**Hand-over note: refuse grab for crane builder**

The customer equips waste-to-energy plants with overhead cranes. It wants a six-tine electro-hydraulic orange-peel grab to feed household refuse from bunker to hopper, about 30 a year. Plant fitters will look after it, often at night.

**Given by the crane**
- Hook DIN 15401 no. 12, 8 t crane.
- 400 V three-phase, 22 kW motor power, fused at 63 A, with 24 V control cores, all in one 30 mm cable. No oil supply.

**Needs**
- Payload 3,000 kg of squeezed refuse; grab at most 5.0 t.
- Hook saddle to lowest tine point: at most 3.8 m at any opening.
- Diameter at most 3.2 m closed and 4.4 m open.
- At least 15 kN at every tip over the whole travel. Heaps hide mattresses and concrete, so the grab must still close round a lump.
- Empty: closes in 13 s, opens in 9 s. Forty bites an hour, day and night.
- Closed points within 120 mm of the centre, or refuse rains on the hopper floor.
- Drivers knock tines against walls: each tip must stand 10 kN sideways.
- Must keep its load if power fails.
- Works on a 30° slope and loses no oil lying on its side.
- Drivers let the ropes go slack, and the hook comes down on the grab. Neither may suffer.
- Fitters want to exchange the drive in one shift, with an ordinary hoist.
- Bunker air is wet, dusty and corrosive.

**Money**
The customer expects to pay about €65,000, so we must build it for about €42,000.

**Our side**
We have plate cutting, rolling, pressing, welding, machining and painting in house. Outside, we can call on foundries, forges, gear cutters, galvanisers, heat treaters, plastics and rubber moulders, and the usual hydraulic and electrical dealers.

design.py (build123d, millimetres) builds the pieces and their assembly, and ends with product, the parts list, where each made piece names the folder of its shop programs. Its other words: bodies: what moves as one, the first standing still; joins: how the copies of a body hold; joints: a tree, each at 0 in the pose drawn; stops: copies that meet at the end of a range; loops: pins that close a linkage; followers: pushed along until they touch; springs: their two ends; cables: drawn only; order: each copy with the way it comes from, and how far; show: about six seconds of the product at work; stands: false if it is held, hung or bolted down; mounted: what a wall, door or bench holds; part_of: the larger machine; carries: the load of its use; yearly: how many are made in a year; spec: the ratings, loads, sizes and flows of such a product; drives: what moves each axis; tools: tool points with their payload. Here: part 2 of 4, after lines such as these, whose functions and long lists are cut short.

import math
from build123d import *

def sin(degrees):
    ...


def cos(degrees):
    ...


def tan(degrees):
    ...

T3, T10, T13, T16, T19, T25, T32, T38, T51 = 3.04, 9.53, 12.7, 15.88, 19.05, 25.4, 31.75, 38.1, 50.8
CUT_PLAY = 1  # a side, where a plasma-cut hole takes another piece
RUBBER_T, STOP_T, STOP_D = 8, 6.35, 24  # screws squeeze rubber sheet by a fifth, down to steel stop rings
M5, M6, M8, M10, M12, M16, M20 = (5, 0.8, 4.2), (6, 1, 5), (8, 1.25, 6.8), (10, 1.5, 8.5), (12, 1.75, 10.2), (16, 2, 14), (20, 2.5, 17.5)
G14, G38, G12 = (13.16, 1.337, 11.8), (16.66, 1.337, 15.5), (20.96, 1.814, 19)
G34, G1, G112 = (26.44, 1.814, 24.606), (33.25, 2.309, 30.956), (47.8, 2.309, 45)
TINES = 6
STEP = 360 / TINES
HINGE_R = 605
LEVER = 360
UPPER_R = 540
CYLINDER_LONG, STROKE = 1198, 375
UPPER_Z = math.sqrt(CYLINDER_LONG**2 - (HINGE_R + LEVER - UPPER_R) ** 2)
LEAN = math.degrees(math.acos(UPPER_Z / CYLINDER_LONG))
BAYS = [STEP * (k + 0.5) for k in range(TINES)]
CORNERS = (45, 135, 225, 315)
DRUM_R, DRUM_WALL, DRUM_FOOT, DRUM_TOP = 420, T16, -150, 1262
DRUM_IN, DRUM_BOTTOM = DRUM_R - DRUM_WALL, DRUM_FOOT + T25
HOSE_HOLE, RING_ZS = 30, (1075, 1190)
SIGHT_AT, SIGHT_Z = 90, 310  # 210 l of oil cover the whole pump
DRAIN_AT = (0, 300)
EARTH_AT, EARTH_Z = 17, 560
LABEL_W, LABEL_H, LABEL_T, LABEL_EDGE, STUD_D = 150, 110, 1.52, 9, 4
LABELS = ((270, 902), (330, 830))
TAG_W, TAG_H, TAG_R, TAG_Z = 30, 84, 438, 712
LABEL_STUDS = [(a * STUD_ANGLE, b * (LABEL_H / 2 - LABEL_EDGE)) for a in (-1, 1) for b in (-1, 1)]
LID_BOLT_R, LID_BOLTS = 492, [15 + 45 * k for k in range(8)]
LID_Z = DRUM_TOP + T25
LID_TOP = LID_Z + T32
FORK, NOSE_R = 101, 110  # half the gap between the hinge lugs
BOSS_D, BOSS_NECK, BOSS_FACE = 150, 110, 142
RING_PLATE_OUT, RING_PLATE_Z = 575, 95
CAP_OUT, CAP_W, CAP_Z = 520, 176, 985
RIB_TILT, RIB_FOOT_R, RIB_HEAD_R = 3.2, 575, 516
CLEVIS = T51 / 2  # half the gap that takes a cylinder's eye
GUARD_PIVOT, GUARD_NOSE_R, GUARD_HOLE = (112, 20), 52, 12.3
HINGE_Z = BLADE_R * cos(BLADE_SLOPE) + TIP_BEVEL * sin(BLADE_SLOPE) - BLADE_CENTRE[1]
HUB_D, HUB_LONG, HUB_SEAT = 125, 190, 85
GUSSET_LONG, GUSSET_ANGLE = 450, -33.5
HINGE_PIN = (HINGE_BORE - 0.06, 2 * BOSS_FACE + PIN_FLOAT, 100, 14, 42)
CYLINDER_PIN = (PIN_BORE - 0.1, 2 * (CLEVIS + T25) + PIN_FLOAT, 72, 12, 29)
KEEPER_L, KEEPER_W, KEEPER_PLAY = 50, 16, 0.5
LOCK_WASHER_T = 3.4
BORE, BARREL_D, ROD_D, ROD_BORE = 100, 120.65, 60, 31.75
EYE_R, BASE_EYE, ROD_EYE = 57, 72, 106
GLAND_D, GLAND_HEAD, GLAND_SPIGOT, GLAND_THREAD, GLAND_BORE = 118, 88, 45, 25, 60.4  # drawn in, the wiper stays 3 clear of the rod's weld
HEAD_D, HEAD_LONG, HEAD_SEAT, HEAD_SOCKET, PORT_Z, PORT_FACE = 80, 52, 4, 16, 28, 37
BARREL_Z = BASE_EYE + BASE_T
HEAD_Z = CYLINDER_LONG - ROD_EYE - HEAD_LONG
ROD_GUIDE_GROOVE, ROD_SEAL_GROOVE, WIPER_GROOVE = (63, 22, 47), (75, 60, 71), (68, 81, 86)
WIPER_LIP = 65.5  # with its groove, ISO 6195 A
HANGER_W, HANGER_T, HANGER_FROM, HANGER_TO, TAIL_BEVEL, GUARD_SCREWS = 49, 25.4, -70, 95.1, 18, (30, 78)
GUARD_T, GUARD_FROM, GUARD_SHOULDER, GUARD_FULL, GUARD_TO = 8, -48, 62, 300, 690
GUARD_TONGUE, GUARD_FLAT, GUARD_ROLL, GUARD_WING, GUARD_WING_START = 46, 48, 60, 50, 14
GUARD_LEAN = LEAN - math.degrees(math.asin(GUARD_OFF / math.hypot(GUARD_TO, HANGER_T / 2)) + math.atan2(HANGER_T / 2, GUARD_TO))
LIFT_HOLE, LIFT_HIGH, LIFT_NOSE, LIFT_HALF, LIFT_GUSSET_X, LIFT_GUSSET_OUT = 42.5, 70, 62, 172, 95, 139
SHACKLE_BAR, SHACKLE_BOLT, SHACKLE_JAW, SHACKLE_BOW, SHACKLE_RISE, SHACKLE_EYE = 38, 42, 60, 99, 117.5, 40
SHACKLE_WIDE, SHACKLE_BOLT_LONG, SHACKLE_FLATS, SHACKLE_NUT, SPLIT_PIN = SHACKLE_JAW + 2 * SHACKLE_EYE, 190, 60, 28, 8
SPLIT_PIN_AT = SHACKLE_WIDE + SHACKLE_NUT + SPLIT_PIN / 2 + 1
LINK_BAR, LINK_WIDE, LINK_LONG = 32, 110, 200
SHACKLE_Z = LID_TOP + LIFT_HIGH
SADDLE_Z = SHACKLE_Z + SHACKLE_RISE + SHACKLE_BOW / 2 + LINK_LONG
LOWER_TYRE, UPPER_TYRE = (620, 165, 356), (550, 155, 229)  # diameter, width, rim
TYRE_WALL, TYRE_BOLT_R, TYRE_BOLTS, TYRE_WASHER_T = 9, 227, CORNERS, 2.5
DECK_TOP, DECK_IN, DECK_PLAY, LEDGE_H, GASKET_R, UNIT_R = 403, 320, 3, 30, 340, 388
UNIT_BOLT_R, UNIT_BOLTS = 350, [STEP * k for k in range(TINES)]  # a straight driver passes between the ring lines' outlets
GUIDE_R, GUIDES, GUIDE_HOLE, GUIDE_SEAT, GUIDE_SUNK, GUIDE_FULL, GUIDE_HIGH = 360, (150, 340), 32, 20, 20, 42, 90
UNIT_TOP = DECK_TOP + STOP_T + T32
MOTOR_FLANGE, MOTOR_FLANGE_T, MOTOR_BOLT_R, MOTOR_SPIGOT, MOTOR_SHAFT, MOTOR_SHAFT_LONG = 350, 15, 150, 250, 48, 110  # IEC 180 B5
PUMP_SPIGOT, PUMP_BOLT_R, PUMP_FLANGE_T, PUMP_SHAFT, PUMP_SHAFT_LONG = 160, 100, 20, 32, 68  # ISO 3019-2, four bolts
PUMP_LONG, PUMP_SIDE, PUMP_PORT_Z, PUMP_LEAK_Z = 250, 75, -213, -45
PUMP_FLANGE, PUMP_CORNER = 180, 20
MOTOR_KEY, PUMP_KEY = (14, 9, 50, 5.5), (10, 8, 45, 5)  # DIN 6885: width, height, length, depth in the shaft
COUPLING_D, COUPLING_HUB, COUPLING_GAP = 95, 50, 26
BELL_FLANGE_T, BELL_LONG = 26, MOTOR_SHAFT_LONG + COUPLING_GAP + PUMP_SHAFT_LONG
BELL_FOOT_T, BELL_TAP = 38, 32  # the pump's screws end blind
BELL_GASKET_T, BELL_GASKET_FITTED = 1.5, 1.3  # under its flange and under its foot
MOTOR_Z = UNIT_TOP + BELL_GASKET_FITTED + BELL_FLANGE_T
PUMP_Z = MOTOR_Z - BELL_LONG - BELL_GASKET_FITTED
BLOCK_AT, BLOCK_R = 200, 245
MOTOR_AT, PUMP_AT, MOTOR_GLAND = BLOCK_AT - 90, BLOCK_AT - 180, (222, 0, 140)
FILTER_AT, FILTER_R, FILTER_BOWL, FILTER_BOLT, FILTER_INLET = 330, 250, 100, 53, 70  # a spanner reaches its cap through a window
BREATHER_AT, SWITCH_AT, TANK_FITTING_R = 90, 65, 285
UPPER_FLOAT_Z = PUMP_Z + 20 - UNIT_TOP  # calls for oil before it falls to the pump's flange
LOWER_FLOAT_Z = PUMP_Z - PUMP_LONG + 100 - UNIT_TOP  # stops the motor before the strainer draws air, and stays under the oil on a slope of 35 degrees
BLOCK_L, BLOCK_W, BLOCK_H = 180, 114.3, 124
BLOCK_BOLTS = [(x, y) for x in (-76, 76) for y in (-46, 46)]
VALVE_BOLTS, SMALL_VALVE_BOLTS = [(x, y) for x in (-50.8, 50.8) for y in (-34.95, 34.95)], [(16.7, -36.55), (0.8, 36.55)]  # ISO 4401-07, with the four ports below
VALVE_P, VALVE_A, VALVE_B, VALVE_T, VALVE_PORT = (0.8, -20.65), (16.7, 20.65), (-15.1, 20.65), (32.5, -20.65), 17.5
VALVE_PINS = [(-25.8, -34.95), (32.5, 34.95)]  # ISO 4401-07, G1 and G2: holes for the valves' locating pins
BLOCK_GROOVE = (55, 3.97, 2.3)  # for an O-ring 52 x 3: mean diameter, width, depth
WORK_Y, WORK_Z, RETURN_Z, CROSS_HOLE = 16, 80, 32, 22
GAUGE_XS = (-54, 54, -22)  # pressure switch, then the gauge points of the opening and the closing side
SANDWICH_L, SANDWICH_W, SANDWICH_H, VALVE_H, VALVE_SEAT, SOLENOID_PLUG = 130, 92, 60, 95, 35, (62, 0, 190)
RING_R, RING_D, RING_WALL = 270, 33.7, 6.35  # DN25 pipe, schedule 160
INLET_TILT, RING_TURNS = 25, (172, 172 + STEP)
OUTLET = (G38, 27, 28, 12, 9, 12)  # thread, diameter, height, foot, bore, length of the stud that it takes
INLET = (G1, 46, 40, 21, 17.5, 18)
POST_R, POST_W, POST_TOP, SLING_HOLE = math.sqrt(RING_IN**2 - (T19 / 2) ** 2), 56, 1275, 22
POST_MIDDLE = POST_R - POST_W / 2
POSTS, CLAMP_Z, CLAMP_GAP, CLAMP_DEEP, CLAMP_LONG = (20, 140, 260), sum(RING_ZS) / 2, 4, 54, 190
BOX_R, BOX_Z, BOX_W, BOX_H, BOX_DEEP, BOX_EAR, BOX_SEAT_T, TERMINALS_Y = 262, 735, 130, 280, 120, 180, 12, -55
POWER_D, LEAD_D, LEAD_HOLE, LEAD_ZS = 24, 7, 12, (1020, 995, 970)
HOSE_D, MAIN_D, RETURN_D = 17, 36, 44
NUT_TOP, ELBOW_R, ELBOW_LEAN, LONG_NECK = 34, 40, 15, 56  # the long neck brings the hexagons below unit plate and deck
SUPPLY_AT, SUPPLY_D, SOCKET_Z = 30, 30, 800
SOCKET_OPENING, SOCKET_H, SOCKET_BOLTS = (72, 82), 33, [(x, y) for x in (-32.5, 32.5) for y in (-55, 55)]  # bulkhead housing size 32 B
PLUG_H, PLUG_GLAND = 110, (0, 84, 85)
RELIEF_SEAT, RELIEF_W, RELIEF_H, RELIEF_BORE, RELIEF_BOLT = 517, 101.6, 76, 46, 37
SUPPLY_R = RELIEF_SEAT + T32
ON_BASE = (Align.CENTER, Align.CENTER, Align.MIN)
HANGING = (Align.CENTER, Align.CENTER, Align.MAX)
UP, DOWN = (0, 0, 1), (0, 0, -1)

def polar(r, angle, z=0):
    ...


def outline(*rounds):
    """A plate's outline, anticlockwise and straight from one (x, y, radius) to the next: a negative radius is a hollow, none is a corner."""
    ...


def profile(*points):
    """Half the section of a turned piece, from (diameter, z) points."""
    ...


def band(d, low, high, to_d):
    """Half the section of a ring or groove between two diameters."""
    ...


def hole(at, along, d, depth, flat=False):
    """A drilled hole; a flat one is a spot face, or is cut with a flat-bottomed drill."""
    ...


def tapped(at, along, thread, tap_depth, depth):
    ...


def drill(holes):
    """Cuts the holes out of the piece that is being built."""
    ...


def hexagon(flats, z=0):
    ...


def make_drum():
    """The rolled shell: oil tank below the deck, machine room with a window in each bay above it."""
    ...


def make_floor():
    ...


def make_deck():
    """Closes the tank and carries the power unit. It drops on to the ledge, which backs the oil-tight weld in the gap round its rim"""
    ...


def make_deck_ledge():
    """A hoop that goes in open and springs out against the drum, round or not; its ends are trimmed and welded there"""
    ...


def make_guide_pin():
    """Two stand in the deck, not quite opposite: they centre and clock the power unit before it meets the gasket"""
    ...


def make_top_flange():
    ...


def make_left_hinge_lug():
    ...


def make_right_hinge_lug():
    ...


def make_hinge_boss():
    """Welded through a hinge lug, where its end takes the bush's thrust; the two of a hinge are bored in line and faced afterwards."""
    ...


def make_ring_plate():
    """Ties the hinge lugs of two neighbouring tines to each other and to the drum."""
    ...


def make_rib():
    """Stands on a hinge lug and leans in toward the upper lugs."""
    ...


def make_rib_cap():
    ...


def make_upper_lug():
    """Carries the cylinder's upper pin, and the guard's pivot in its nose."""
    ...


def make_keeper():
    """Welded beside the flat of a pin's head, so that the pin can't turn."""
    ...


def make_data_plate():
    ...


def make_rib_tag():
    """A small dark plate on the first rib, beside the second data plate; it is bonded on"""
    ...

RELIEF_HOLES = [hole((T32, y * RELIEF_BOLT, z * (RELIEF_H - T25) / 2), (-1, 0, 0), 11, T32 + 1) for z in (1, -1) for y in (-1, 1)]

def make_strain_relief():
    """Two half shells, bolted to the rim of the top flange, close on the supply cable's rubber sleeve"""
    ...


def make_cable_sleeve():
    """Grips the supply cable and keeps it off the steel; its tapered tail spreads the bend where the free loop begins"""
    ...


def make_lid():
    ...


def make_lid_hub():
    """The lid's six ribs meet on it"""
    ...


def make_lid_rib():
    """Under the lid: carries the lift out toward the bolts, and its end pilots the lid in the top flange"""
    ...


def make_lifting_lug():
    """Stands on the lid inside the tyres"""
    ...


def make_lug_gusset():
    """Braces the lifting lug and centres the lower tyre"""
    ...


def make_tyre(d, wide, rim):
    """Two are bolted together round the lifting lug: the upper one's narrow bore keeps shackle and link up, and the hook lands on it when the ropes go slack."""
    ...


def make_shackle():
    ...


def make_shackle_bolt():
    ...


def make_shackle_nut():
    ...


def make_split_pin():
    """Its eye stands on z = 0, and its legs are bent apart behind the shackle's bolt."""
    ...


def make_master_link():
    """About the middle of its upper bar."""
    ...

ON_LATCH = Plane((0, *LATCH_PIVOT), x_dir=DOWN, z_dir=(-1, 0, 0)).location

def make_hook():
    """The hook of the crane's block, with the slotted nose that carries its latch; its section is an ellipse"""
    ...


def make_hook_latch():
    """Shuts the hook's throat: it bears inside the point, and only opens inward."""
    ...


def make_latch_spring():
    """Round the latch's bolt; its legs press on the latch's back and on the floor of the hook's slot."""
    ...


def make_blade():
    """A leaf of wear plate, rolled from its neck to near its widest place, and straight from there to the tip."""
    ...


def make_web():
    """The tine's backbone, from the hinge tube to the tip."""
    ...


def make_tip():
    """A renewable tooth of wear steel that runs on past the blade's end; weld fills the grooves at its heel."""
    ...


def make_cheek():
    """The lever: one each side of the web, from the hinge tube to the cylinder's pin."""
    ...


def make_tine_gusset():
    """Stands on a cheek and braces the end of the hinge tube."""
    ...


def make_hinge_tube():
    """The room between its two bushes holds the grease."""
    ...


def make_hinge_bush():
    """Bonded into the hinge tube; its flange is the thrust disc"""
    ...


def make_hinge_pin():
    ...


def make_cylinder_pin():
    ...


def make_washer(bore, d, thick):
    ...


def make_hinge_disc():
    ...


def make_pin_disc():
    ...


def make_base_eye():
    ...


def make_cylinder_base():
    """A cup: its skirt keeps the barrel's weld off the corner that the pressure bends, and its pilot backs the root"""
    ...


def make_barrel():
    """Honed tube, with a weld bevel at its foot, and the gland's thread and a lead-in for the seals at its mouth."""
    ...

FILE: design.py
def make_lip_seal(d, high):
    """A U-cup with its heel on z = 0; the rod presses its inner lip back."""
    shape = [(0.03, 0), (0.95, 0), (1, 0.6), (1, 0.85), (0.88, 1), (0.7, 1), (0.5, 0.6), (0.3, 1), (0.05, 1), (-0.16, 0.85), (-0.16, 0.6)]
    with BuildPart() as seal:
        revolve(profile(*[(ROD_D + u * (d - ROD_D), v * high) for u, v in shape]))
    return seal.part


def make_wiper():
    """Its foot snaps into the groove; its lip stands out of the gland, so that dirt falls away."""
    d, low, high = WIPER_GROOVE
    foot, face = high - low - 0.1, GLAND_HEAD - low
    with BuildPart() as wiper:
        revolve(profile((ROD_D + 1, 0), (d, 0), (d, foot), (WIPER_LIP, foot), (WIPER_LIP, face), (ROD_D - 0.8, face + 1), (ROD_D - 0.8, face), (ROD_D + 1, foot - 1)))
    return wiper.part


def make_o_ring(bore, cord):
    with BuildPart() as ring:
        Torus((bore + cord) / 2, cord / 2)
    return ring.part


# ---------------------------------------------------------------- Guard


def guard_section(x, wing):
    """The guard's section: a flat back, and two wings rolled through so many degrees."""
    with BuildSketch(Plane.YZ.offset(x), mode=Mode.PRIVATE) as sketch:
        with BuildLine():
            ends = []
            for r in (GUARD_ROLL, GUARD_ROLL + GUARD_T):
                left = CenterArc((-GUARD_FLAT / 2, -GUARD_ROLL), r, 90, wing)
                right = CenterArc((GUARD_FLAT / 2, -GUARD_ROLL), r, 90 - wing, wing)
                Line(left @ 0, right @ 1)
                ends.append((left @ 1, right @ 0))
            for inner, outer in zip(*ends):
                Line(inner, outer)
        make_face()
    return sketch.sketch


def make_guard():
    """A trough of hot-formed plastic sheet over the bright rod; it lies on the barrel by its weight."""
    with BuildPart() as guard:
        loft([guard_section(GUARD_SHOULDER + (GUARD_FULL - GUARD_SHOULDER) * k / 4, GUARD_WING_START + (GUARD_WING - GUARD_WING_START) * k / 4) for k in range(5)])
        extrude(guard_section(GUARD_FULL, GUARD_WING), GUARD_TO - GUARD_FULL, dir=(1, 0, 0))
        with Locations(((GUARD_FROM + GUARD_SHOULDER) / 2, 0)):
            Box(GUARD_SHOULDER - GUARD_FROM, GUARD_TONGUE, GUARD_T, align=ON_BASE)
        with Locations(*[(x, 0) for x in GUARD_SCREWS]):
            Hole(9 / 2)
    return guard.part


HANGER_HOLES = [hole((0, -HANGER_W / 2, 0), (0, 1, 0), GUARD_HOLE, HANGER_W + 1), *[tapped((x, 0, HANGER_T / 2), DOWN, M8, HANGER_T + 3, HANGER_T + 6) for x in GUARD_SCREWS]]


def make_guard_hanger():
    """Swings between the noses of the upper lugs; its tail meets the rod eye at 50 degrees, so that a lifted guard always falls back"""
    half = HANGER_T / 2
    with BuildPart() as hanger:
        extrude(Plane.XZ * outline((HANGER_FROM, -half), (HANGER_TO, -half), (HANGER_TO, half), (HANGER_FROM + TAIL_BEVEL, half), (HANGER_FROM, half - TAIL_BEVEL)), HANGER_W / 2, both=True)
        drill(HANGER_HOLES)
    return hanger.part


def make_guard_strip():
    with BuildPart() as strip:
        with BuildSketch():
            with Locations((sum(GUARD_SCREWS) / 2, 0)):
                RectangleRounded(84, 38, 6)
        extrude(amount=T3)
        with Locations(*[(x, 0) for x in GUARD_SCREWS]):
            Hole(9 / 2)
    return strip.part


# ---------------------------------------------------------------- Power unit

ON_BLOCK = Pos(polar(BLOCK_R, BLOCK_AT)) * Rot(0, 0, BLOCK_AT + 90)
ON_FILTER = Pos(polar(FILTER_R, FILTER_AT)) * Rot(0, 0, FILTER_AT - 85)
FILTER_BOLTS = [(x, y) for x in (-FILTER_BOLT, FILTER_BOLT) for y in (-FILTER_BOLT, FILTER_BOLT)]
UNIT_TAPS = [  # the screws over the tank end blind
    *[(polar(MOTOR_BOLT_R, MOTOR_AT + a), M16, 21, 24) for a in CORNERS],
    *[((ON_BLOCK * Pos(*p)).position, M10, 19, 23) for p in BLOCK_BOLTS],
    *[((ON_FILTER * Pos(*p)).position, M10, 17, 22) for p in FILTER_BOLTS],
    *[(polar(TANK_FITTING_R, a), G34, T32 + 4, T32 + 8) for a in (BREATHER_AT, SWITCH_AT)],
]
UNIT_HOLES = [tapped(Vector(at) + Vector(0, 0, T32), DOWN, *sizes) for at, *sizes in UNIT_TAPS]
UNIT_HOLES += [hole(polar(UNIT_BOLT_R, a, T32), DOWN, 13.5, T32 + 2) for a in UNIT_BOLTS]
UNIT_HOLES += [hole(polar(GUIDE_R, a, T32), DOWN, GUIDE_HOLE, T32 + 2, flat=True) for a in GUIDES]


def make_unit_plate():
    """The tank's cover: the whole power unit is built on it and lowered in as one."""
    with BuildPart() as plate:
        Cylinder(UNIT_R, T32, align=ON_BASE)
        Hole(MOTOR_SPIGOT / 2 + CUT_PLAY)
        with Locations(ON_FILTER):
            Hole(FILTER_BOWL / 2 + CUT_PLAY)
        with Locations(ON_BLOCK * Pos(*VALVE_P)):
            Hole(22)
        drill(UNIT_HOLES)
    return plate.part


def make_tank_gasket():
    """Bonded to the deck; its ears grip the stop rings."""
    with BuildPart() as gasket:
        with BuildSketch():
            Circle(GASKET_R)
            with Locations(*[polar(UNIT_BOLT_R, a) for a in UNIT_BOLTS]):
                Circle(STOP_D / 2 + 8)
                Circle(STOP_D / 2 - 0.25, mode=Mode.SUBTRACT)
            Circle(DECK_IN + 2, mode=Mode.SUBTRACT)
        extrude(amount=RUBBER_T)
    return gasket.part


def make_bell_gasket():
    with BuildPart() as gasket:
        add(make_washer(MOTOR_SPIGOT + 2, MOTOR_FLANGE, BELL_GASKET_T))
        with PolarLocations(MOTOR_BOLT_R, 4, MOTOR_AT + CORNERS[0]):
            Hole(18 / 2)
    return gasket.part


def make_pump_gasket():
    """Keeps the tank's oil out of the bell housing, whose foot stands in it."""
    with BuildPart() as gasket:
        with BuildSketch():
            RectangleRounded(PUMP_FLANGE, PUMP_FLANGE, PUMP_CORNER)
        extrude(amount=BELL_GASKET_T)
        Hole(PUMP_SPIGOT / 2 + 0.5)
        with PolarLocations(PUMP_BOLT_R, 4, CORNERS[0]):
            Hole(18 / 2)
    return gasket.part


BLOCK_PORTS = [(-1, WORK_Y, WORK_Z, VALVE_B), (1, WORK_Y, WORK_Z, VALVE_A), (1, -WORK_Y, RETURN_Z, VALVE_T)]  # end, y, z, the valve's port
BLOCK_HOLES = [
    tapped((*VALVE_P, 0), UP, G1, 22, 26),
    *[hole((x, y, BLOCK_H), DOWN, 11, BLOCK_H + 0.5) for x, y in BLOCK_BOLTS],
    hole((*VALVE_P, BLOCK_H), DOWN, VALVE_PORT, BLOCK_H - 25),
    *[hole((*port, BLOCK_H), DOWN, VALVE_PORT, BLOCK_H - z + 5) for _, _, z, port in BLOCK_PORTS],
    *[tapped((x, y, BLOCK_H), DOWN, M10, 20, 24) for x, y in VALVE_BOLTS],
    *[tapped((x, y, BLOCK_H), DOWN, M6, 16, 20) for x, y in SMALL_VALVE_BOLTS],
    *[hole((x, y, BLOCK_H), DOWN, 4, 8) for x, y in VALVE_PINS],
    *[tapped((end * BLOCK_L / 2, y, z), (-end, 0, 0), G1, 22, 26) for end, y, z, _ in BLOCK_PORTS],
    *[hole((end * BLOCK_L / 2, y, z), (-end, 0, 0), CROSS_HOLE, BLOCK_L / 2 - abs(port[0]) + 2) for end, y, z, port in BLOCK_PORTS],
    *[tapped((x, -BLOCK_W / 2, WORK_Z), (0, 1, 0), G14, 15, 18) for x in GAUGE_XS],
    *[hole((x, -BLOCK_W / 2, WORK_Z), (0, 1, 0), 8.5, BLOCK_W / 2 + WORK_Y - 8) for x in GAUGE_XS],
]


def make_valve_block():
    """P comes up from the pump; B (close), A (open) and T leave at the ends; the valves stack on top."""
    d, wide, deep = BLOCK_GROOVE
    with BuildPart() as block:
        Box(BLOCK_L, BLOCK_W, BLOCK_H, align=ON_BASE)
        with BuildSketch(), Locations(VALVE_P):
            Circle((d + wide) / 2)
            Circle((d - wide) / 2, mode=Mode.SUBTRACT)
        extrude(amount=deep, mode=Mode.SUBTRACT)
        drill(BLOCK_HOLES)
    return block.part


ON_OUTLETS = [Rot(0, 0, a) * Pos(RING_R + RING_D / 2, 0, 0) * Rot(0, 90, 0) for a in BAYS]
ON_INLET = Pos(RING_R, 0, 0) * Rot(0, 180 - INLET_TILT, 0) * Pos(0, 0, RING_D / 2)
RING_HOLES = [hole(on.position, -on.z_axis.direction, socket[4], RING_D / 2 - 2) for on, socket in [*[(Rot(0, 0, -RING_TURNS[0]) * on, OUTLET) for on in ON_OUTLETS], (ON_INLET, INLET)]]


def make_ring_line():
    """A butt-welded hoop of seamless pipe that feeds one side of all six cylinders."""
    with BuildPart() as ring:
        Torus(RING_R, RING_D / 2)
        drill(RING_HOLES)
        Torus(RING_R, RING_D / 2 - RING_WALL, mode=Mode.SUBTRACT)
    return ring.part


def socket_outside(thread, d, high, foot, bore, stud):
    low = -math.ceil(RING_D / 2 - math.sqrt(RING_D**2 - foot**2) / 2)
    return [(foot, low), (d, low + (d - foot) / 2 / tan(35)), (d, high - 1), (d - 2, high)]


def socket_holes(thread, d, high, foot, bore, stud):
    return [hole((0, 0, high), DOWN, bore, high + 9), tapped((0, 0, high), DOWN, thread, stud + 4, stud + 8)]


def make_weld_socket(sizes):
    """Its foot is coped to sit on the ring line and tapered for a groove weld, whose root is drilled out."""
    outside = socket_outside(*sizes)
    with BuildPart() as socket:
        revolve(profile((0, outside[0][1]), *outside, (0, sizes[2])))
        with Locations((0, 0, -RING_D / 2)):
            Cylinder(RING_D / 2, 2 * RING_D, rotation=(90, 0, 0), mode=Mode.SUBTRACT)
        drill(socket_holes(*sizes))
    return socket.part


def make_outlet_boss():
    return make_weld_socket(OUTLET)


def make_inlet_boss():
    return make_weld_socket(INLET)


POST_HOLES = [
    tapped((0, CLAMP_Z - UNIT_TOP, 0), (-1, 0, 0), M8, 22, 27),
    *[tapped((-POST_W / 2, BOX_Z - UNIT_TOP + y, T19 / 2), DOWN, M8, T19 + 3, T19 + 6) for y in (-BOX_EAR, BOX_EAR)],
    *[hole((-POST_W / 2, z - UNIT_TOP, T19 / 2), DOWN, LEAD_HOLE, T19 + 1) for z in LEAD_ZS],
    hole((-POST_W / 2, POST_TOP - POST_W / 2 - UNIT_TOP, T19 / 2), DOWN, SLING_HOLE, T19 + 1),
]


def make_post():
    """Welded on the unit plate; the three carry the ring lines, and above them take the shackles that lift the power unit."""
    with BuildPart() as post:
        Box(POST_W, POST_TOP - UNIT_TOP, T19, align=(Align.MAX, Align.MIN, Align.CENTER))
        chamfer(post.edges().filter_by(Axis.Z).group_by(Axis.Y)[-1], 8)
        drill(POST_HOLES)
    return post.part


CLAMP_HOLES = [hole((CLAMP_DEEP, 0, 0), (-1, 0, 0), 9, CLAMP_DEEP)]


def make_pipe_clamp():
    """One screw, at 8 N m, draws both ring lines against a post."""
    with BuildPart() as clamp:
        with BuildSketch():
            with Locations(((CLAMP_GAP + CLAMP_DEEP) / 2, 0)):
                RectangleRounded(CLAMP_DEEP - CLAMP_GAP, CLAMP_LONG, 4)
            with Locations(*[(0, z - CLAMP_Z) for z in RING_ZS]):
                SlotOverall(2 * RING_D, RING_D + 0.4, mode=Mode.SUBTRACT)
        extrude(amount=T19 / 2, both=True)
        drill(CLAMP_HOLES)
    return clamp.part


ROTOR = [(MOTOR_SHAFT - 2, -MOTOR_SHAFT_LONG), (MOTOR_SHAFT, 1 - MOTOR_SHAFT_LONG), (MOTOR_SHAFT, 0), (55, 0), (55, 150), (186, 150), (186, 400), (55, 400), (55, 520)]


def make_motor():
    with BuildPart() as motor:
        revolve(profile((55.1, -5), (MOTOR_SPIGOT - 0.05, -5), (MOTOR_SPIGOT - 0.05, 0), (MOTOR_FLANGE, 0), (MOTOR_FLANGE, MOTOR_FLANGE_T), (230, MOTOR_FLANGE_T),
                        (230, 75), (300, 100), (300, 480), (356, 480), (356, 590), (300, 620), (0, 620), (0, 520.1), (55.1, 520.1), (55.1, 450), (188, 450), (188, 100), (55.1, 100)))
        with BuildSketch(Plane.XY.offset(105)):  # cooling fins
            with PolarLocations(162, 24, 7.5):
                Rectangle(30, 6)
        extrude(amount=370)
        with Locations((200, 0, 250)):  # terminal box
            Box(130, 160, 160)
        with Locations(MOTOR_GLAND):
            Cylinder(23, 30, align=ON_BASE)
        with PolarLocations(MOTOR_BOLT_R, 4, CORNERS[0]):
            Cylinder(18.5 / 2, 2 * MOTOR_FLANGE_T, mode=Mode.SUBTRACT)
        for d in (90, 150, 210):  # air inlet of the fan cowl
            revolve(band(d, 610, 620, d + 40), mode=Mode.SUBTRACT)
    return motor.part


def make_key(wide, high, long, sunk):
    """Stands on the floor of its keyway, which is x = 0."""
    with BuildPart() as key:
        with BuildSketch(Plane.YZ):
            SlotOverall(long, wide, rotation=90)
        extrude(amount=high)
    return key.part


MOTOR_KEY_AT = Pos(MOTOR_SHAFT / 2 - MOTOR_KEY[3], 0, 28 - MOTOR_SHAFT_LONG)
PUMP_KEY_AT = Pos(PUMP_SHAFT / 2 - PUMP_KEY[3], 0, PUMP_SHAFT_LONG - 26)


def make_motor_rotor():
    with BuildPart() as rotor:
        revolve(profile((0, ROTOR[0][1]), *ROTOR, (0, ROTOR[-1][1])))
        add(MOTOR_KEY_AT * make_key(*MOTOR_KEY), mode=Mode.SUBTRACT)
    return rotor.part


def make_bell_housing():
    with BuildPart() as bell:
        revolve(profile((MOTOR_SPIGOT, 0), (MOTOR_FLANGE, 0), (MOTOR_FLANGE, -BELL_FLANGE_T), (MOTOR_SPIGOT, -BELL_FLANGE_T), (MOTOR_SPIGOT, -50), (236, -BELL_LONG),
                        (PUMP_SPIGOT, -BELL_LONG), (PUMP_SPIGOT, BELL_FOOT_T - BELL_LONG), (220, BELL_FOOT_T - BELL_LONG), (232, -7), (MOTOR_SPIGOT, -7)))
        with PolarLocations(MOTOR_BOLT_R, 4, MOTOR_AT + CORNERS[0]):
            Hole(18 / 2)
        with Locations(*[polar(PUMP_BOLT_R, PUMP_AT + a, -BELL_LONG) for a in CORNERS]):
            Cylinder(M16[0] / 2, BELL_TAP, align=ON_BASE, mode=Mode.SUBTRACT)
    return bell.part


def jaws(first, low, high):
    """The four jaws of one half of the coupling."""
    return [Rot(0, 0, first + 90 * k - 11.25) * Solid.revolve(band(50, low, high, COUPLING_D).face(), 22.5, Axis.Z) for k in range(4)]


def make_coupling_hub(bore, key):
    """Its jaws stand on z = 0; a set screw bears on the key."""
    top = bore / 2 - key[3] + key[1] + 0.3
    with BuildPart() as hub:
        Cylinder(COUPLING_D / 2, COUPLING_HUB, align=HANGING)
        Hole(bore / 2)
        with Locations((top / 2, 0, 0)):
            Box(top, key[0], COUPLING_HUB, align=HANGING, mode=Mode.SUBTRACT)
        add(jaws(22.5, 0, COUPLING_GAP - 3))
        drill([hole((COUPLING_D / 2, 0, -COUPLING_HUB / 2), (-1, 0, 0), M8[0], COUPLING_D / 2)])
    return hub.part


def make_spider():
    with BuildPart() as spider:
        Cylinder(COUPLING_D / 2 - 1, COUPLING_GAP, align=ON_BASE)
        Hole(18)
        add(jaws(22.5, 0, COUPLING_GAP) + jaws(-22.5, 0, COUPLING_GAP), mode=Mode.SUBTRACT)
    return spider.part


PUMP_PORTS = [  # pressure, suction, and the case drain at the top of the case
    tapped((-PUMP_SIDE, 0, PUMP_PORT_Z), (1, 0, 0), G1, 22, 30),
    tapped((0, 0, -PUMP_LONG), UP, G112, 24, 30),
    tapped((PUMP_SIDE, 0, PUMP_LEAK_Z), (-1, 0, 0), G12, 18, 30),
]


def make_pump():
    with BuildPart() as pump:
        with BuildSketch():
            RectangleRounded(PUMP_FLANGE, PUMP_FLANGE, PUMP_CORNER)
        extrude(amount=-PUMP_FLANGE_T)
        with PolarLocations(PUMP_BOLT_R, 4, CORNERS[0]):
            Hole(18 / 2)
        revolve(profile((0, 9), (PUMP_SPIGOT - 0.05, 9), (PUMP_SPIGOT - 0.05, -5), (130, -25), (130, -55), (148, -80), (148, -180), (0, -180)))
        with BuildSketch(Plane.XY.offset(-PUMP_LONG)):  # port plate
            RectangleRounded(2 * PUMP_SIDE, 2 * PUMP_SIDE, 52)
        extrude(amount=74)
        with Locations((0, 88, -150)):  # pressure and power regulator
            Box(46, 50, 130)
        with Locations((0, 0, 9)):
            Cylinder(20.05, 70, align=HANGING, mode=Mode.SUBTRACT)
        with Locations(Plane((PUMP_SIDE, 0, PUMP_LEAK_Z), z_dir=(1, 0, 0))):
            Cylinder(17, 15, align=HANGING)
        drill(PUMP_PORTS)
    return pump.part


def make_pump_shaft():
    with BuildPart() as shaft:
        revolve(profile((0, -60.9), (40, -60.9), (40, 10), (PUMP_SHAFT, 10), (PUMP_SHAFT, PUMP_SHAFT_LONG - 1), (PUMP_SHAFT - 2, PUMP_SHAFT_LONG), (0, PUMP_SHAFT_LONG)))
        add(PUMP_KEY_AT * make_key(*PUMP_KEY), mode=Mode.SUBTRACT)
    return shaft.part


def make_screw_in(thread, stud, flats, body, bore=0, stem=()):
    """A bought fitting: a stud below z = 0, a sealing collar and a hexagon, then a body of (diameter, z) points; a stem hangs under the stud."""
    low = stem[0][1] if stem else -stud
    with BuildPart() as fitting:
        revolve(profile((bore, low), *stem, (thread[0], -stud), (thread[0], 0), (flats - 0.5, 0), (flats - 0.5, 12), *body, (bore, body[-1][1])))
        extrude(hexagon(flats, 4), 8)
    return fitting.part


def mouth(sizes, bend=0, neck=0):
    """Where the hose leaves its end; an elbow bends toward +x."""
    return Pos(ELBOW_R, 0, neck + NUT_TOP) * Rot(0, bend, 0) * Pos(-ELBOW_R, 0, sizes[5])


def make_hose_end(sizes, bend=0, neck=0):
    """A port adaptor with its seal, as one piece with the swivel nut, elbow and ferrule of the hose that goes on later"""
    thread, stud, flats, bore, hose, ferrule = sizes
    top = neck + NUT_TOP
    with BuildPart() as end:
        revolve(profile((0, -stud), (thread[0], -stud), (thread[0], 0), (flats - 0.5, 0), (flats - 0.5, neck + 12), (hose, neck + 12), (hose, top), (0, top)))
        extrude(hexagon(flats, neck + 4), 8)
        extrude(hexagon(flats, neck + 16), 15)
        Hole(bore / 2)
        if bend:
            with BuildSketch(Plane.XY.offset(top)):
                Circle(hose / 2 - 1.5)
                Circle(bore / 2, mode=Mode.SUBTRACT)
            revolve(axis=Axis((ELBOW_R, 0, top), (0, 1, 0)), revolution_arc=bend)
        add(mouth(sizes, bend, neck) * Pos(0, 0, -ferrule) * make_washer(bore, hose + 5, ferrule))
    return end.part


def make_breather():
    """Shut by a spring valve up to 0.35 bar, five times the head of oil in a grab that lies on its side; the valves inside aren't drawn"""
    with BuildPart() as breather:
        add(make_screw_in(G34, 16, 32, [(28, 12), (28, 30), (70, 30), (70, 70), (56, 80)]))
        drill([hole((0, 0, -16), UP, 16, 50), *[hole(polar(24, a, 30), UP, 7, 12) for a in CORNERS]])
    return breather.part


def make_level_switch():
    """Two floats on a stem, whose tip feels the oil's temperature."""
    floats = [(d, z + end) for z in (LOWER_FLOAT_Z, UPPER_FLOAT_Z) for d, end in ((10, -20), (22, -20), (22, 20), (10, 20))]
    stem = [(10, LOWER_FLOAT_Z - 50), *floats, (10, -16)]
    return make_screw_in(G34, 16, 32, [(30, 12), (30, 50), (16, 50), (16, 70)], stem=stem)


def make_filter():
    with BuildPart() as housing:
        with BuildSketch():
            RectangleRounded(132, 132, 13)
        extrude(amount=12)
        with Locations(*FILTER_BOLTS):
            Hole(11 / 2)
        revolve(profile((34, -400), (42, -400), (42, -280), (FILTER_BOWL, -260), (FILTER_BOWL, 6), (116, 6), (116, 120), (126, 120), (126, 140), (90, 152), (0, 152),
                        (0, 120), (88, 120), (88, -255), (34, -275)))
        extrude(hexagon(32, 152), 14)
        with Locations((FILTER_INLET - 11, 0, RETURN_Z)):
            Box(22, 56, 2 * RETURN_Z)
        drill([tapped((FILTER_INLET, 0, RETURN_Z), (-1, 0, 0), G1, 22, 34)])
    return housing.part


def valve_holes(high, through):
    """The six screws and four oil ways of ISO 4401-07; pilot oil is taken and drained inside the valve."""
    screws = [hole((x, y, 0), UP, d, high) for d, places in ((11, VALVE_BOLTS), (6.6, SMALL_VALVE_BOLTS)) for x, y in places]
    return screws + [hole((*port, 0), UP, VALVE_PORT, through) for port in (VALVE_P, VALVE_A, VALVE_B, VALVE_T)]


def make_sandwich_valve(*cartridges):
    """A valve plate with cartridges (end, length) screwed into its ends."""
    with BuildPart() as valve:
        Box(SANDWICH_L, SANDWICH_W, SANDWICH_H, align=ON_BASE)
        for end, long in cartridges:
            extrude(Plane((end * SANDWICH_L / 2, 0, SANDWICH_H / 2), z_dir=(end, 0, 0)) * hexagon(32), long)
        drill(valve_holes(SANDWICH_H, SANDWICH_H))
    return valve.part


def make_solenoid_valve():
    """The main stage with its spring caps, and on it the pilot valve with the two solenoids."""
    x, _, top = SOLENOID_PLUG
    with BuildPart() as valve:
        Box(142, SANDWICH_W, VALVE_H, align=ON_BASE)
        with Locations((0, 0, 50)):
            Box(220, 64, 64)
        with Locations((0, 0, VALVE_H + 25)):
            Box(72, 48, 50)
            Cylinder(22, 205, rotation=(0, 90, 0))
        with Locations((-x, 0, top - 14), (x, 0, top - 14)):  # plugs, EN 175301-803 A
            Box(30, 30, 45, align=HANGING)
            Cylinder(9, 14, align=ON_BASE)
        for d, places in ((18, VALVE_BOLTS), (11, SMALL_VALVE_BOLTS)):
            with Locations(*[(*p, VALVE_SEAT) for p in places]):
                Cylinder(d / 2, VALVE_H, align=ON_BASE, mode=Mode.SUBTRACT)
        drill(valve_holes(VALVE_SEAT, 20))
    return valve.part


# Glands of the connection box: x, end (1 is the top), height above its back, cable diameter
BOX_GLANDS = {
    "motor": (32, -1, 50, POWER_D), "earth": (-38, -1, 30, LEAD_D), "level": (-20, -1, 60, LEAD_D),
    "open": (0, 1, 22, LEAD_D), "close": (-20, 1, 22, LEAD_D), "pressure": (-40, 1, 22, LEAD_D),
}
BOX_GLAND_LONG = 28
BOX_EARS = [(BOX_R - POST_MIDDLE, y) for y in (-BOX_EAR, BOX_EAR)]
ON_SOCKET = Plane((-BOX_W / 2, SOCKET_Z - BOX_Z, (BOX_DEEP - 6) / 2), x_dir=UP, z_dir=(-1, 0, 0)).location
SOCKET_TAPS = [tapped((ON_SOCKET * Pos(*p)).position, (1, 0, 0), M5, BOX_SEAT_T, BOX_SEAT_T + 1) for p in SOCKET_BOLTS]


def make_connection_box():
    """The supply inlet sits over an opening in its thick side wall, so that the power unit is wired complete on the bench."""
    with BuildPart() as box:
        with BuildSketch(), Locations((BOX_EARS[0][0], 0)):
            SlotCenterToCenter(2 * BOX_EAR, 26, rotation=90)
        extrude(amount=6)
        with BuildSketch():
            RectangleRounded(BOX_W, BOX_H, 8)
        extrude(amount=BOX_DEEP - 6)
        for x, end, z, d in BOX_GLANDS.values():
            with Locations(Plane((x, end * BOX_H / 2, z), z_dir=(0, end, 0))):
                Cylinder(0.7 * d + 4, BOX_GLAND_LONG, align=ON_BASE)
                Cylinder(d / 2 + 0.1, 2 * BOX_GLAND_LONG, mode=Mode.SUBTRACT)
        with Locations((BOX_W / 2 - 4, 0, 6)):
            Box(BOX_W - 4 - BOX_SEAT_T, BOX_H - 8, BOX_DEEP, align=(Align.MAX, Align.CENTER, Align.MIN), mode=Mode.SUBTRACT)
        with Locations(ON_SOCKET):
            Box(*SOCKET_OPENING, 2 * BOX_SEAT_T, mode=Mode.SUBTRACT)
        with Locations(*BOX_EARS):
            Cylinder(9 / 2, 12, mode=Mode.SUBTRACT)
        drill(SOCKET_TAPS)
    return box.part


def make_box_cover():
    with BuildPart() as cover:
        with BuildSketch():
            RectangleRounded(BOX_W, BOX_H, 8)
        extrude(amount=6)
        chamfer(cover.edges().group_by(Axis.Z)[-1], 2)
    return cover.part


POWER_TERMINALS = [12 + 12.2 * k for k in range(4)]


def make_terminals():
    """Four 16 mm2 and nine 2.5 mm2 terminals on a 35 mm rail, EN 60715."""
    with BuildPart() as row:
        Box(104, 35, 8, align=ON_BASE)
        with Locations(*[(x, 0, 7) for x in POWER_TERMINALS]):
            Box(11.8, 60, 62, align=ON_BASE)
        with Locations(*[(2 - 5.4 * k, 0, 7) for k in range(9)]):
            Box(5, 60, 62, align=ON_BASE)
    return row.part


def make_supply_inlet():
    with BuildPart() as inlet:
        with BuildSketch():
            RectangleRounded(90, 124, 8)
        extrude(amount=6)
        with Locations(*SOCKET_BOLTS):
            Hole(5.5 / 2)
        with BuildSketch():
            RectangleRounded(82, 94, 6)
        extrude(amount=SOCKET_H)
        with Locations((0, 0, SOCKET_H)):  # the keyed contact inserts
            Box(68, 76, 10, align=ON_BASE)
    return inlet.part


def make_supply_plug():
    with BuildPart() as plug:
        with BuildSketch():
            RectangleRounded(82, 94, 6)
        extrude(amount=PLUG_H)
        fillet(plug.edges().group_by(Axis.Z)[-1], 4)
        with Locations(Plane(PLUG_GLAND, z_dir=(0, 1, 0))):
            Cylinder(23, 40, align=HANGING)
        Box(68.2, 76.2, 11, align=ON_BASE, mode=Mode.SUBTRACT)
    return plug.part


def make_grommet(d, bore, wall):
    inside = -wall - 0.6
    with BuildPart() as grommet:
        revolve(profile((bore, 4), (d + 3, 4), (d + 6, 0), (d, 0), (d, inside), (d + 4, inside), (d - 1, inside - 4), (bore, inside - 4)))
    return grommet.part


EARTH_LUG_T, EARTH_WASHER_T, EARTH_LUG_MOUTH = 2, 2.5, (20.75, 0, 3.4)


def make_earth_lug():
    with BuildPart() as lug:
        with BuildSketch():
            SlotCenterPoint((3.5, 0), (0, 0), 12.5)
            Circle(8.4 / 2, mode=Mode.SUBTRACT)
        extrude(amount=EARTH_LUG_T)
        with BuildSketch(Plane(EARTH_LUG_MOUTH, z_dir=(-1, 0, 0))):
            Circle(3.35)
        extrude(amount=11)
        drill([hole(EARTH_LUG_MOUTH, (-1, 0, 0), 4.8, 9, flat=True)])
    return lug.part


# ---------------------------------------------------------------- Standard parts


def make_hex_bolt(d, long, flats, head):
    with BuildPart() as bolt:
        extrude(hexagon(flats), head)
        Cylinder(d / 2, long, align=HANGING)
        chamfer(bolt.edges().group_by(Axis.Z)[0], 0.6)
    return bolt.part


def make_socket_screw(d, long, head_d, head, key, crown=None):
    with BuildPart() as screw:
        revolve(profile((0, -long), (d - 1.2, -long), (d, 0.6 - long), (d, 0), (head_d, 0), (head_d, head * (0.2 if crown else 0.9)), (crown or 0.9 * head_d, head), (0, head)))
        if key:
            extrude(hexagon(key, head), -0.6 * head, mode=Mode.SUBTRACT)
    return screw.part


def make_lock_nut(d, flats, high):
    with BuildPart() as nut:
        extrude(hexagon(flats), high)
        with Locations((0, 0, high)):
            Cone(0.47 * flats, 0.4 * flats, 0.3 * d, align=ON_BASE)
        Hole(d / 2)
    return nut.part


def make_set_screw(d, long):
    with BuildPart() as screw:
        Cylinder(d / 2, long, align=HANGING)
        extrude(hexagon(d / 2), -d / 2, mode=Mode.SUBTRACT)
    return screw.part


def make_valve_stud(thread, long):
    with BuildPart() as rod:
        Cylinder(thread[0] / 2, long, align=HANGING)
    return rod.part


def make_valve_nut(thread, d, high, tapped_deep):
    with BuildPart() as nut:
        revolve(profile((thread[0], 0), (d, 0), (d, high), (0, high), (0, tapped_deep), (thread[0], tapped_deep)))
        extrude(hexagon(d / 2, high), -0.4 * d, mode=Mode.SUBTRACT)
    return nut.part


GREASE_NIPPLE_D = 10  # thread, major diameter
GREASE_NIPPLE_DEEP = 5.5  # length of the thread
GREASE_NIPPLE_AF = 11  # hexagon, across flats
GREASE_NIPPLE_BODY = 3  # height of the hexagon
GREASE_NIPPLE_ANGLE = 0  # the head's lean from the thread's axis
GREASE_NIPPLE_Z = 3  # height at which the head's axis leaves the thread's
GREASE_NIPPLE_OUT = 0  # along the head's axis to its foot
GREASE_NIPPLE_HEAD = 6.5  # diameter of the head's bead, which the coupler grips


def make_grease_nipple():
    lean = math.radians(GREASE_NIPPLE_ANGLE)
    along = (math.sin(lean), 0, math.cos(lean))
    with BuildPart() as nipple:
        Cylinder(GREASE_NIPPLE_D / 2, GREASE_NIPPLE_DEEP, align=(Align.CENTER, Align.CENTER, Align.MAX))
        chamfer(nipple.edges().group_by(Axis.Z)[0], 0.6)
        with BuildSketch():
            RegularPolygon(GREASE_NIPPLE_AF / 2, 6, major_radius=False, rotation=30)  # a flat faces +x
        extrude(amount=GREASE_NIPPLE_BODY)
        with BuildSketch(Plane(origin=(0, 0, GREASE_NIPPLE_Z), x_dir=(along[2], 0, -along[0]), z_dir=(0, -1, 0))):  # half the head
            f = GREASE_NIPPLE_OUT
            Polygon((0, 0), (3, 0), (3, f), (2.45, f + 1.4), (2.45, f + 2.8), (GREASE_NIPPLE_HEAD / 2, f + 3.8), (GREASE_NIPPLE_HEAD / 2, f + 4.9), (1.6, f + 7.5), (0, f + 7.5), align=None)
        revolve(axis=Axis((0, 0, GREASE_NIPPLE_Z), along))
        with Locations(Plane(origin=(0, 0, GREASE_NIPPLE_Z), x_dir=(along[2], 0, -along[0]), z_dir=along).offset(GREASE_NIPPLE_OUT + 7.5)):
            Cylinder(1, 1, mode=Mode.SUBTRACT)
            with Locations((0, 0, -0.9)):
                Sphere(0.9)  # the ball that closes it
        with Locations((0, 0, -GREASE_NIPPLE_DEEP)):
            Cylinder(1.25, GREASE_NIPPLE_DEEP + GREASE_NIPPLE_Z, align=(Align.CENTER, Align.CENTER, Align.MIN), mode=Mode.SUBTRACT)
    return nipple.part


# The latch's bolt, ISO 7379: its nut seats on the shoulder, so that the latch stays free
SHOULDER_SCREW_D = 10  # shoulder diameter, h8
SHOULDER_SCREW_L = 50  # shoulder length, +0.25 / 0
SHOULDER_SCREW_M = 8  # thread, major diameter
SHOULDER_SCREW_PITCH = 1.25  # thread pitch
SHOULDER_SCREW_B = 13  # thread length below the shoulder, neck included
SHOULDER_SCREW_NECK = 6.25  # neck diameter between thread and shoulder
SHOULDER_SCREW_NECKW = 2.8  # neck length, without thread
SHOULDER_SCREW_RELIEF = 2  # grinding relief under the head, where the shoulder doesn't guide
SHOULDER_SCREW_HEAD = 16  # head diameter
SHOULDER_SCREW_K = 7  # head height
SHOULDER_SCREW_HEX = 5  # hexagon socket, across flats
SHOULDER_SCREW_SOCKET = 4.2  # socket depth

def make_shoulder_screw_screw():
    down = (Align.CENTER, Align.CENTER, Align.MAX)
    with BuildPart() as screw:
        with Locations((0, 0, SHOULDER_SCREW_L + SHOULDER_SCREW_K)):
            Cylinder(SHOULDER_SCREW_HEAD / 2, SHOULDER_SCREW_K, align=down)
        chamfer(screw.edges().group_by(Axis.Z)[-1], 0.04 * SHOULDER_SCREW_HEAD)
        with BuildSketch(Plane.XY.offset(SHOULDER_SCREW_L + SHOULDER_SCREW_K)):
            RegularPolygon(SHOULDER_SCREW_HEX / 2, 6, major_radius=False)
        extrude(amount=-SHOULDER_SCREW_SOCKET, mode=Mode.SUBTRACT)
        with Locations((0, 0, SHOULDER_SCREW_L)):
            Cylinder(0.47 * SHOULDER_SCREW_D, SHOULDER_SCREW_RELIEF, align=down)
        with Locations((0, 0, SHOULDER_SCREW_L - SHOULDER_SCREW_RELIEF)):
            Cylinder(SHOULDER_SCREW_D / 2, SHOULDER_SCREW_L - SHOULDER_SCREW_RELIEF, align=down)  # the ground shoulder
        chamfer(screw.edges().group_by(Axis.Z)[0], 0.03 * SHOULDER_SCREW_D)
        Cylinder(SHOULDER_SCREW_NECK / 2, SHOULDER_SCREW_NECKW, align=down)
        with Locations((0, 0, -SHOULDER_SCREW_NECKW)):
            Cylinder(SHOULDER_SCREW_M / 2, SHOULDER_SCREW_B - SHOULDER_SCREW_NECKW, align=down)  # the thread, at its major diameter
        chamfer(screw.edges().group_by(Axis.Z)[0], 0.6 * SHOULDER_SCREW_PITCH)
    return screw.part


# ---------------------------------------------------------------- Places

SIDES = (-1, 1)
FLIP = Rot(180, 0, 0)


def turned(angle, r=0, z=0):
    """x points outward at that angle round the grab."""
    return Rot(0, 0, angle) * Pos(r, 0, HINGE_Z + z)


def upright(x, y, z):
    """A plate that stands in a radial plane."""
    return Pos(x, y, z) * Rot(90, 0, 0)


def sideways(y):
    """So far aside of a tine's plane, with z pointing away from it."""
    return Pos(0, y, 0) * Rot(-math.copysign(90, y), 0, 0)


def outward(angle, r, z):
    """z points out of the drum, y up."""
    return turned(angle, r, z) * Plane.YZ.location


def facing(at, along, toward):
    """On a port: z points out of it, x the way that its elbow bends."""
    return Plane(at, x_dir=toward, z_dir=along).location


def lifted(z):
    return Pos(0, 0, z)


STATIONS = [turned(STEP * k) for k in range(TINES)]
HINGES = [s * Pos(HINGE_R, 0, 0) for s in STATIONS]
UPPERS = [s * Pos(UPPER_R, 0, UPPER_Z) for s in STATIONS]
RIBS = [s * upright(0, side * FORK, NOSE_R) * Rot(side * RIB_TILT, 0, 0) * lifted(-side * T25 / 2) for s in STATIONS for side in SIDES]
LOWERS = [h * Pos(LEVER, 0, 0) for h in HINGES]
CYLINDERS = [p * Rot(0, -LEAN, 0) for p in LOWERS]
GUARDS = [u * Pos(GUARD_PIVOT[0], 0, GUARD_PIVOT[1]) * Rot(0, 90 - GUARD_LEAN, 0) for u in UPPERS]
HUBS = [h * upright(0, 0, 0) * Rot(0, 0, 60) for h in HINGES]
PORTS = [c * lifted(HEAD_Z + PORT_Z) * sideways(side * PORT_FACE) for side in SIDES for c in CYLINDERS]
CHEEK_FACE = CLEVIS + T25
MOTOR, PUMP, UNIT = turned(0, 0, MOTOR_Z), turned(0, 0, PUMP_Z), turned(0, 0, UNIT_TOP)
BLOCK, FILTER, PUMP_CASE = UNIT * ON_BLOCK, UNIT * ON_FILTER, turned(PUMP_AT, 0, PUMP_Z)
VALVE = BLOCK * lifted(BLOCK_H + 3 * SANDWICH_H)
VALVE_SEATS, SMALL_VALVE_SEATS = ([VALVE * Pos(x, y, VALVE_SEAT) for x, y in places] for places in (VALVE_BOLTS, SMALL_VALVE_BOLTS))
MOTOR_HUB, PUMP_HUB = MOTOR * lifted(-MOTOR_SHAFT_LONG) * FLIP, MOTOR * lifted(-MOTOR_SHAFT_LONG - COUPLING_GAP)
RINGS = [turned(a, 0, z) for a, z in zip(RING_TURNS, RING_ZS)]
OUTLETS = [turned(0, 0, z) * on for z in RING_ZS for on in ON_OUTLETS]
HOSE_ENDS = PORTS + [on * lifted(OUTLET[2]) for on in OUTLETS]
MAIN_ENDS, LONG_END = [ring * ON_INLET * lifted(INLET[2]) for ring in RINGS], BLOCK * Pos(*VALVE_P) * FLIP
PUMP_ELBOW, LEAK_ELBOW = (PUMP_CASE * facing((side * PUMP_SIDE, 0, z), (side, 0, 0), UP) for side, z in zip(SIDES, (PUMP_PORT_Z, PUMP_LEAK_Z)))
WORK_ELBOWS = [BLOCK * facing((end * BLOCK_L / 2, WORK_Y, WORK_Z), (end, 0, 0), (0, -sin(ELBOW_LEAN), cos(ELBOW_LEAN))) for end in SIDES]
RETURN_ELBOWS = [BLOCK * facing((BLOCK_L / 2, -WORK_Y, RETURN_Z), (1, 0, 0), (0, 1, 0)), FILTER * facing((FILTER_INLET, 0, RETURN_Z), (1, 0, 0), (0, -1, 0))]
PRESSURE_SWITCH, *GAUGE_POINTS = (BLOCK * Pos(x, 0, WORK_Z) * sideways(-BLOCK_W / 2) for x in GAUGE_XS)
LEVEL_SWITCH = turned(SWITCH_AT, TANK_FITTING_R, UNIT_TOP)
BOX = turned(POSTS[0], BOX_R, BOX_Z) * Plane((0, T19 / 2, 0), x_dir=(-1, 0, 0), z_dir=(0, 1, 0)).location
SOCKET = BOX * ON_SOCKET
RELIEF = turned(SUPPLY_AT, SUPPLY_R, LID_Z - RELIEF_H / 2)
RELIEF_SEATS = [RELIEF * Pos(*h["at"]) * Rot(0, 90, 0) for h in RELIEF_HOLES]
GROMMETS = [outward(a, DRUM_R, z) for z in RING_ZS for a in BAYS]
LEAD_GROMMETS = [turned(POSTS[1], POST_MIDDLE, z) * sideways(T19 / 2) for z in LEAD_ZS]
EARTH = turned(EARTH_AT, DRUM_IN - 0.05, EARTH_Z) * Plane((0, 0, 0), x_dir=DOWN, z_dir=(-1, 0, 0)).location
GUARD_SEATS = [g * Pos(x, 0, HANGER_T / 2) for g in GUARDS for x in GUARD_SCREWS]
STUDS = [outward(a + da, DRUM_R + LABEL_T, z + dz) for a, z in LABELS for da, dz in LABEL_STUDS]
HOOK, LINK, SHACKLE = turned(0, 0, SADDLE_Z), turned(0, 0, SADDLE_Z + LINK_BAR / 2), turned(0, 0, SHACKLE_Z)
LATCH = HOOK * ON_LATCH
TYRE_JOINT = LID_TOP + LOWER_TYRE[1]
TYRE_HEADS, TYRE_NUTS = ([turned(a, TYRE_BOLT_R, TYRE_JOINT) * turn * lifted(TYRE_WALL) for a in TYRE_BOLTS] for turn in (Location(), FLIP))
PIN_HEADS = [h * sideways(BOSS_FACE) for h in HINGES] + [p * sideways(-CHEEK_FACE) for p in UPPERS + LOWERS]
PIN_SIZES = [HINGE_PIN] * TINES + [CYLINDER_PIN] * 2 * TINES
PIN_ENDS = [head * lifted(-pin[1]) * FLIP for head, pin in zip(PIN_HEADS, PIN_SIZES)]
KEEPERS = [head * Pos(-pin[4] - KEEPER_PLAY - KEEPER_W / 2, 0, 0) for head, pin in zip(PIN_HEADS, PIN_SIZES)]
BOSSES = [h * sideways(side * (FORK + T25)) for h in HINGES for side in SIDES]
BUSHES = [h * sideways(side * HUB_LONG / 2) for h in HINGES for side in SIDES]
BEARINGS = [c * lifted(CYLINDER_LONG) * Rot(-90, 0, 0) for c in CYLINDERS] + [c * Rot(90, 0, 0) for c in CYLINDERS]
SET_SCREWS = [hub * Pos(shaft / 2 - key[3] + key[1] + 16, 0, -COUPLING_HUB / 2) * Rot(0, 90, 0) for hub, shaft, key in ((MOTOR_HUB, MOTOR_SHAFT, MOTOR_KEY), (PUMP_HUB, PUMP_SHAFT, PUMP_KEY))]


def copies(piece, places, then=Location()):
    return [place * then * piece for place in places]


if __name__ == "__main__":
    assembly = Compound(children=[
        HOOK * make_hook(),  # Hook-1
        LATCH * make_hook_latch(),  # Hook latch-1
        LATCH * make_latch_spring(),  # Latch spring-1
        LATCH * lifted(-SHOULDER_SCREW_L / 2) * make_shoulder_screw_screw(),  # Latch bolt-1
        LATCH * FLIP * lifted(SHOULDER_SCREW_L / 2) * make_lock_nut(8, 13, 6.8),  # Latch nut-1
        LINK * make_master_link(),  # Master link-1
        SHACKLE * Rot(0, 0, 90) * make_shackle(),  # Shackle-1
        SHACKLE * sideways(SHACKLE_WIDE / 2) * make_shackle_bolt(),  # Shackle bolt-1
        SHACKLE * sideways(-SHACKLE_WIDE / 2) * make_shackle_nut(),  # Shackle nut-1
        SHACKLE * Pos(0, SHACKLE_WIDE / 2 - SPLIT_PIN_AT, SHACKLE_BOLT / 2 + 1) * make_split_pin(),  # Split pin-1
        turned(0, 0, TYRE_JOINT) * FLIP * make_tyre(*LOWER_TYRE),  # Lower tyre-1
        turned(0, 0, TYRE_JOINT) * make_tyre(*UPPER_TYRE),  # Upper tyre-1
        *copies(make_washer(10.5, 30, TYRE_WASHER_T), TYRE_HEADS + TYRE_NUTS),  # Tyre washer
        *copies(make_hex_bolt(10, 40, 16, 6.4), TYRE_HEADS, lifted(TYRE_WASHER_T)),  # Tyre bolt
        *copies(make_lock_nut(10, 16, 8.4), TYRE_NUTS, lifted(TYRE_WASHER_T)),  # Tyre nut
        turned(0, 0, LID_Z) * make_lid(),  # Lid-1
        turned(0, 0, LID_Z) * make_lid_hub(),  # Lid hub-1
        *copies(make_lid_rib(), STATIONS, upright(0, 0, LID_Z)),  # Lid rib
        SHACKLE * upright(0, 0, 0) * make_lifting_lug(),  # Lifting lug-1
        *copies(make_lug_gusset(), [turned(a) * upright(0, side * LIFT_GUSSET_X, LID_TOP) for a in (90, 270) for side in SIDES]),  # Lug gusset
        *copies(make_washer(21.4, 39, LOCK_WASHER_T), [turned(a, LID_BOLT_R, LID_TOP) for a in LID_BOLTS]),  # Lid washer
        *copies(make_hex_bolt(20, 70, 30, 12.5), [turned(a, LID_BOLT_R, LID_TOP + LOCK_WASHER_T) for a in LID_BOLTS]),  # Lid bolt
        turned(0) * make_drum(),  # Drum-1
        turned(0, 0, DRUM_FOOT) * make_floor(),  # Floor-1
        turned(0, 0, DECK_TOP - T32) * make_deck(),  # Deck-1
        turned(0, 0, DECK_TOP - T32) * make_deck_ledge(),  # Deck ledge-1
        *copies(make_guide_pin(), [turned(a, GUIDE_R, DECK_TOP) for a in GUIDES]),  # Guide pin
        turned(0, 0, DRUM_TOP) * make_top_flange(),  # Top flange-1
        *copies(make_left_hinge_lug(), HINGES, Pos(0, -FORK - T25 / 2, 0) * Rot(0, -90, 0)),  # Left hinge lug
        *copies(make_right_hinge_lug(), HINGES, Pos(0, FORK + T25 / 2, 0) * Rot(0, -90, 0)),  # Right hinge lug
        *copies(make_hinge_boss(), BOSSES),  # Hinge boss
        *copies(make_ring_plate(), [turned(a, 0, side * RING_PLATE_Z) for a in BAYS for side in SIDES]),  # Ring plate
        *copies(make_rib(), RIBS),  # Rib
        *copies(make_rib_cap(), STATIONS, lifted(CAP_Z)),  # Rib cap
        *copies(make_upper_lug(), [u * upright(0, side * (CLEVIS + T25 / 2), 0) for u in UPPERS for side in SIDES]),  # Upper lug
        *copies(make_keeper(), KEEPERS),  # Keeper
        *copies(make_data_plate(), [turned(a, 0, z) for a, z in LABELS]),  # Data plate
        RIBS[0] * Pos(TAG_R, TAG_Z - NOSE_R, T25 / 2) * make_rib_tag(),  # Rib tag-1
        *copies(make_socket_screw(STUD_D + 0.1, 10, 7, 2.4, 0, crown=3), STUDS),  # Drive stud
        *copies(make_grommet(HOSE_HOLE, HOSE_D + 1, DRUM_WALL), GROMMETS),  # Grommet
        *copies(make_grommet(LEAD_HOLE, LEAD_D, T19), LEAD_GROMMETS),  # Lead grommet
        EARTH * make_earth_lug(),  # Earth lug-1
        EARTH * lifted(EARTH_LUG_T) * make_washer(8.7, 13.5, EARTH_WASHER_T),  # Earth washer-1
        EARTH * lifted(EARTH_LUG_T + EARTH_WASHER_T) * make_socket_screw(8, 16, 13, 8, 6),  # Earth screw-1
        outward(SIGHT_AT, DRUM_R + 2, SIGHT_Z) * make_screw_in(G34, 16, 32, [(24, 12), (20, 15)]),  # Sight glass-1
        turned(0, 0, DRUM_FOOT) * Pos(*DRAIN_AT) * FLIP * make_socket_screw(G34[0], 16, 32, 5, 12),  # Drain plug-1
        SOCKET * make_supply_inlet(),  # Supply inlet-1
        SOCKET * lifted(SOCKET_H) * make_supply_plug(),  # Supply plug-1
        *copies(make_socket_screw(5, 16, 8.5, 5, 4), [SOCKET * Pos(x, y, 6) for x, y in SOCKET_BOLTS]),  # Inlet screw
        *copies(make_strain_relief(), [RELIEF * Rot(0, 0, a) for a in (180, 0)]),  # Strain relief
        RELIEF * make_cable_sleeve(),  # Cable sleeve-1
        *copies(make_socket_screw(10, 80, 16, 10, 8), RELIEF_SEATS),  # Relief screw
        *copies(make_lock_nut(10, 16, 8.4), RELIEF_SEATS[2:], lifted(-2 * T32) * FLIP),  # Relief nut
        *copies(make_web(), HINGES, upright(0, 0, 0)),  # Web
        *copies(make_blade(), HINGES, upright(0, 0, 0)),  # Blade
        *copies(make_tip(), HINGES, upright(0, 0, 0)),  # Tip
        *copies(make_cheek(), [h * upright(0, side * (CLEVIS + T25 / 2), 0) for h in HINGES for side in SIDES]),  # Cheek
        *copies(make_tine_gusset(), [h * Rot(0, -GUSSET_ANGLE, 0) * Pos(HUB_D / 2, side * CHEEK_FACE, 0) * Rot(90 - side * 90, 0, 0) for h in HINGES for side in SIDES]),  # Tine gusset
        *copies(make_hinge_tube(), HUBS),  # Hinge tube
        *copies(make_hinge_bush(), BUSHES),  # Hinge bush
        *copies(make_hinge_pin(), PIN_HEADS[:TINES]),  # Hinge pin
        *copies(make_cylinder_pin(), PIN_HEADS[TINES:]),  # Cylinder pin
        *copies(make_hinge_disc(), PIN_ENDS[:TINES]),  # Hinge disc
        *copies(make_pin_disc(), PIN_ENDS[TINES:]),  # Pin disc
        *copies(make_washer(17, 25.4, LOCK_WASHER_T), PIN_ENDS, lifted(T10)),  # Lock washer
        *copies(make_hex_bolt(16, 35, 24, 10), PIN_ENDS, lifted(T10 + LOCK_WASHER_T)),  # Pin bolt
        *copies(make_grease_nipple(), [h * Pos(HUB_D / 2, 0, 0) * Rot(0, 90, 0) for h in HUBS] + [p * lifted(CYLINDER_PIN[3]) for p in PIN_HEADS[TINES:]]),  # Grease nipple
        *copies(make_base_eye(), BEARINGS[TINES:]),  # Base eye
        *copies(make_cylinder_base(), CYLINDERS, lifted(BASE_EYE)),  # Cylinder base
        *copies(make_barrel(), CYLINDERS, lifted(BARREL_Z)),  # Barrel
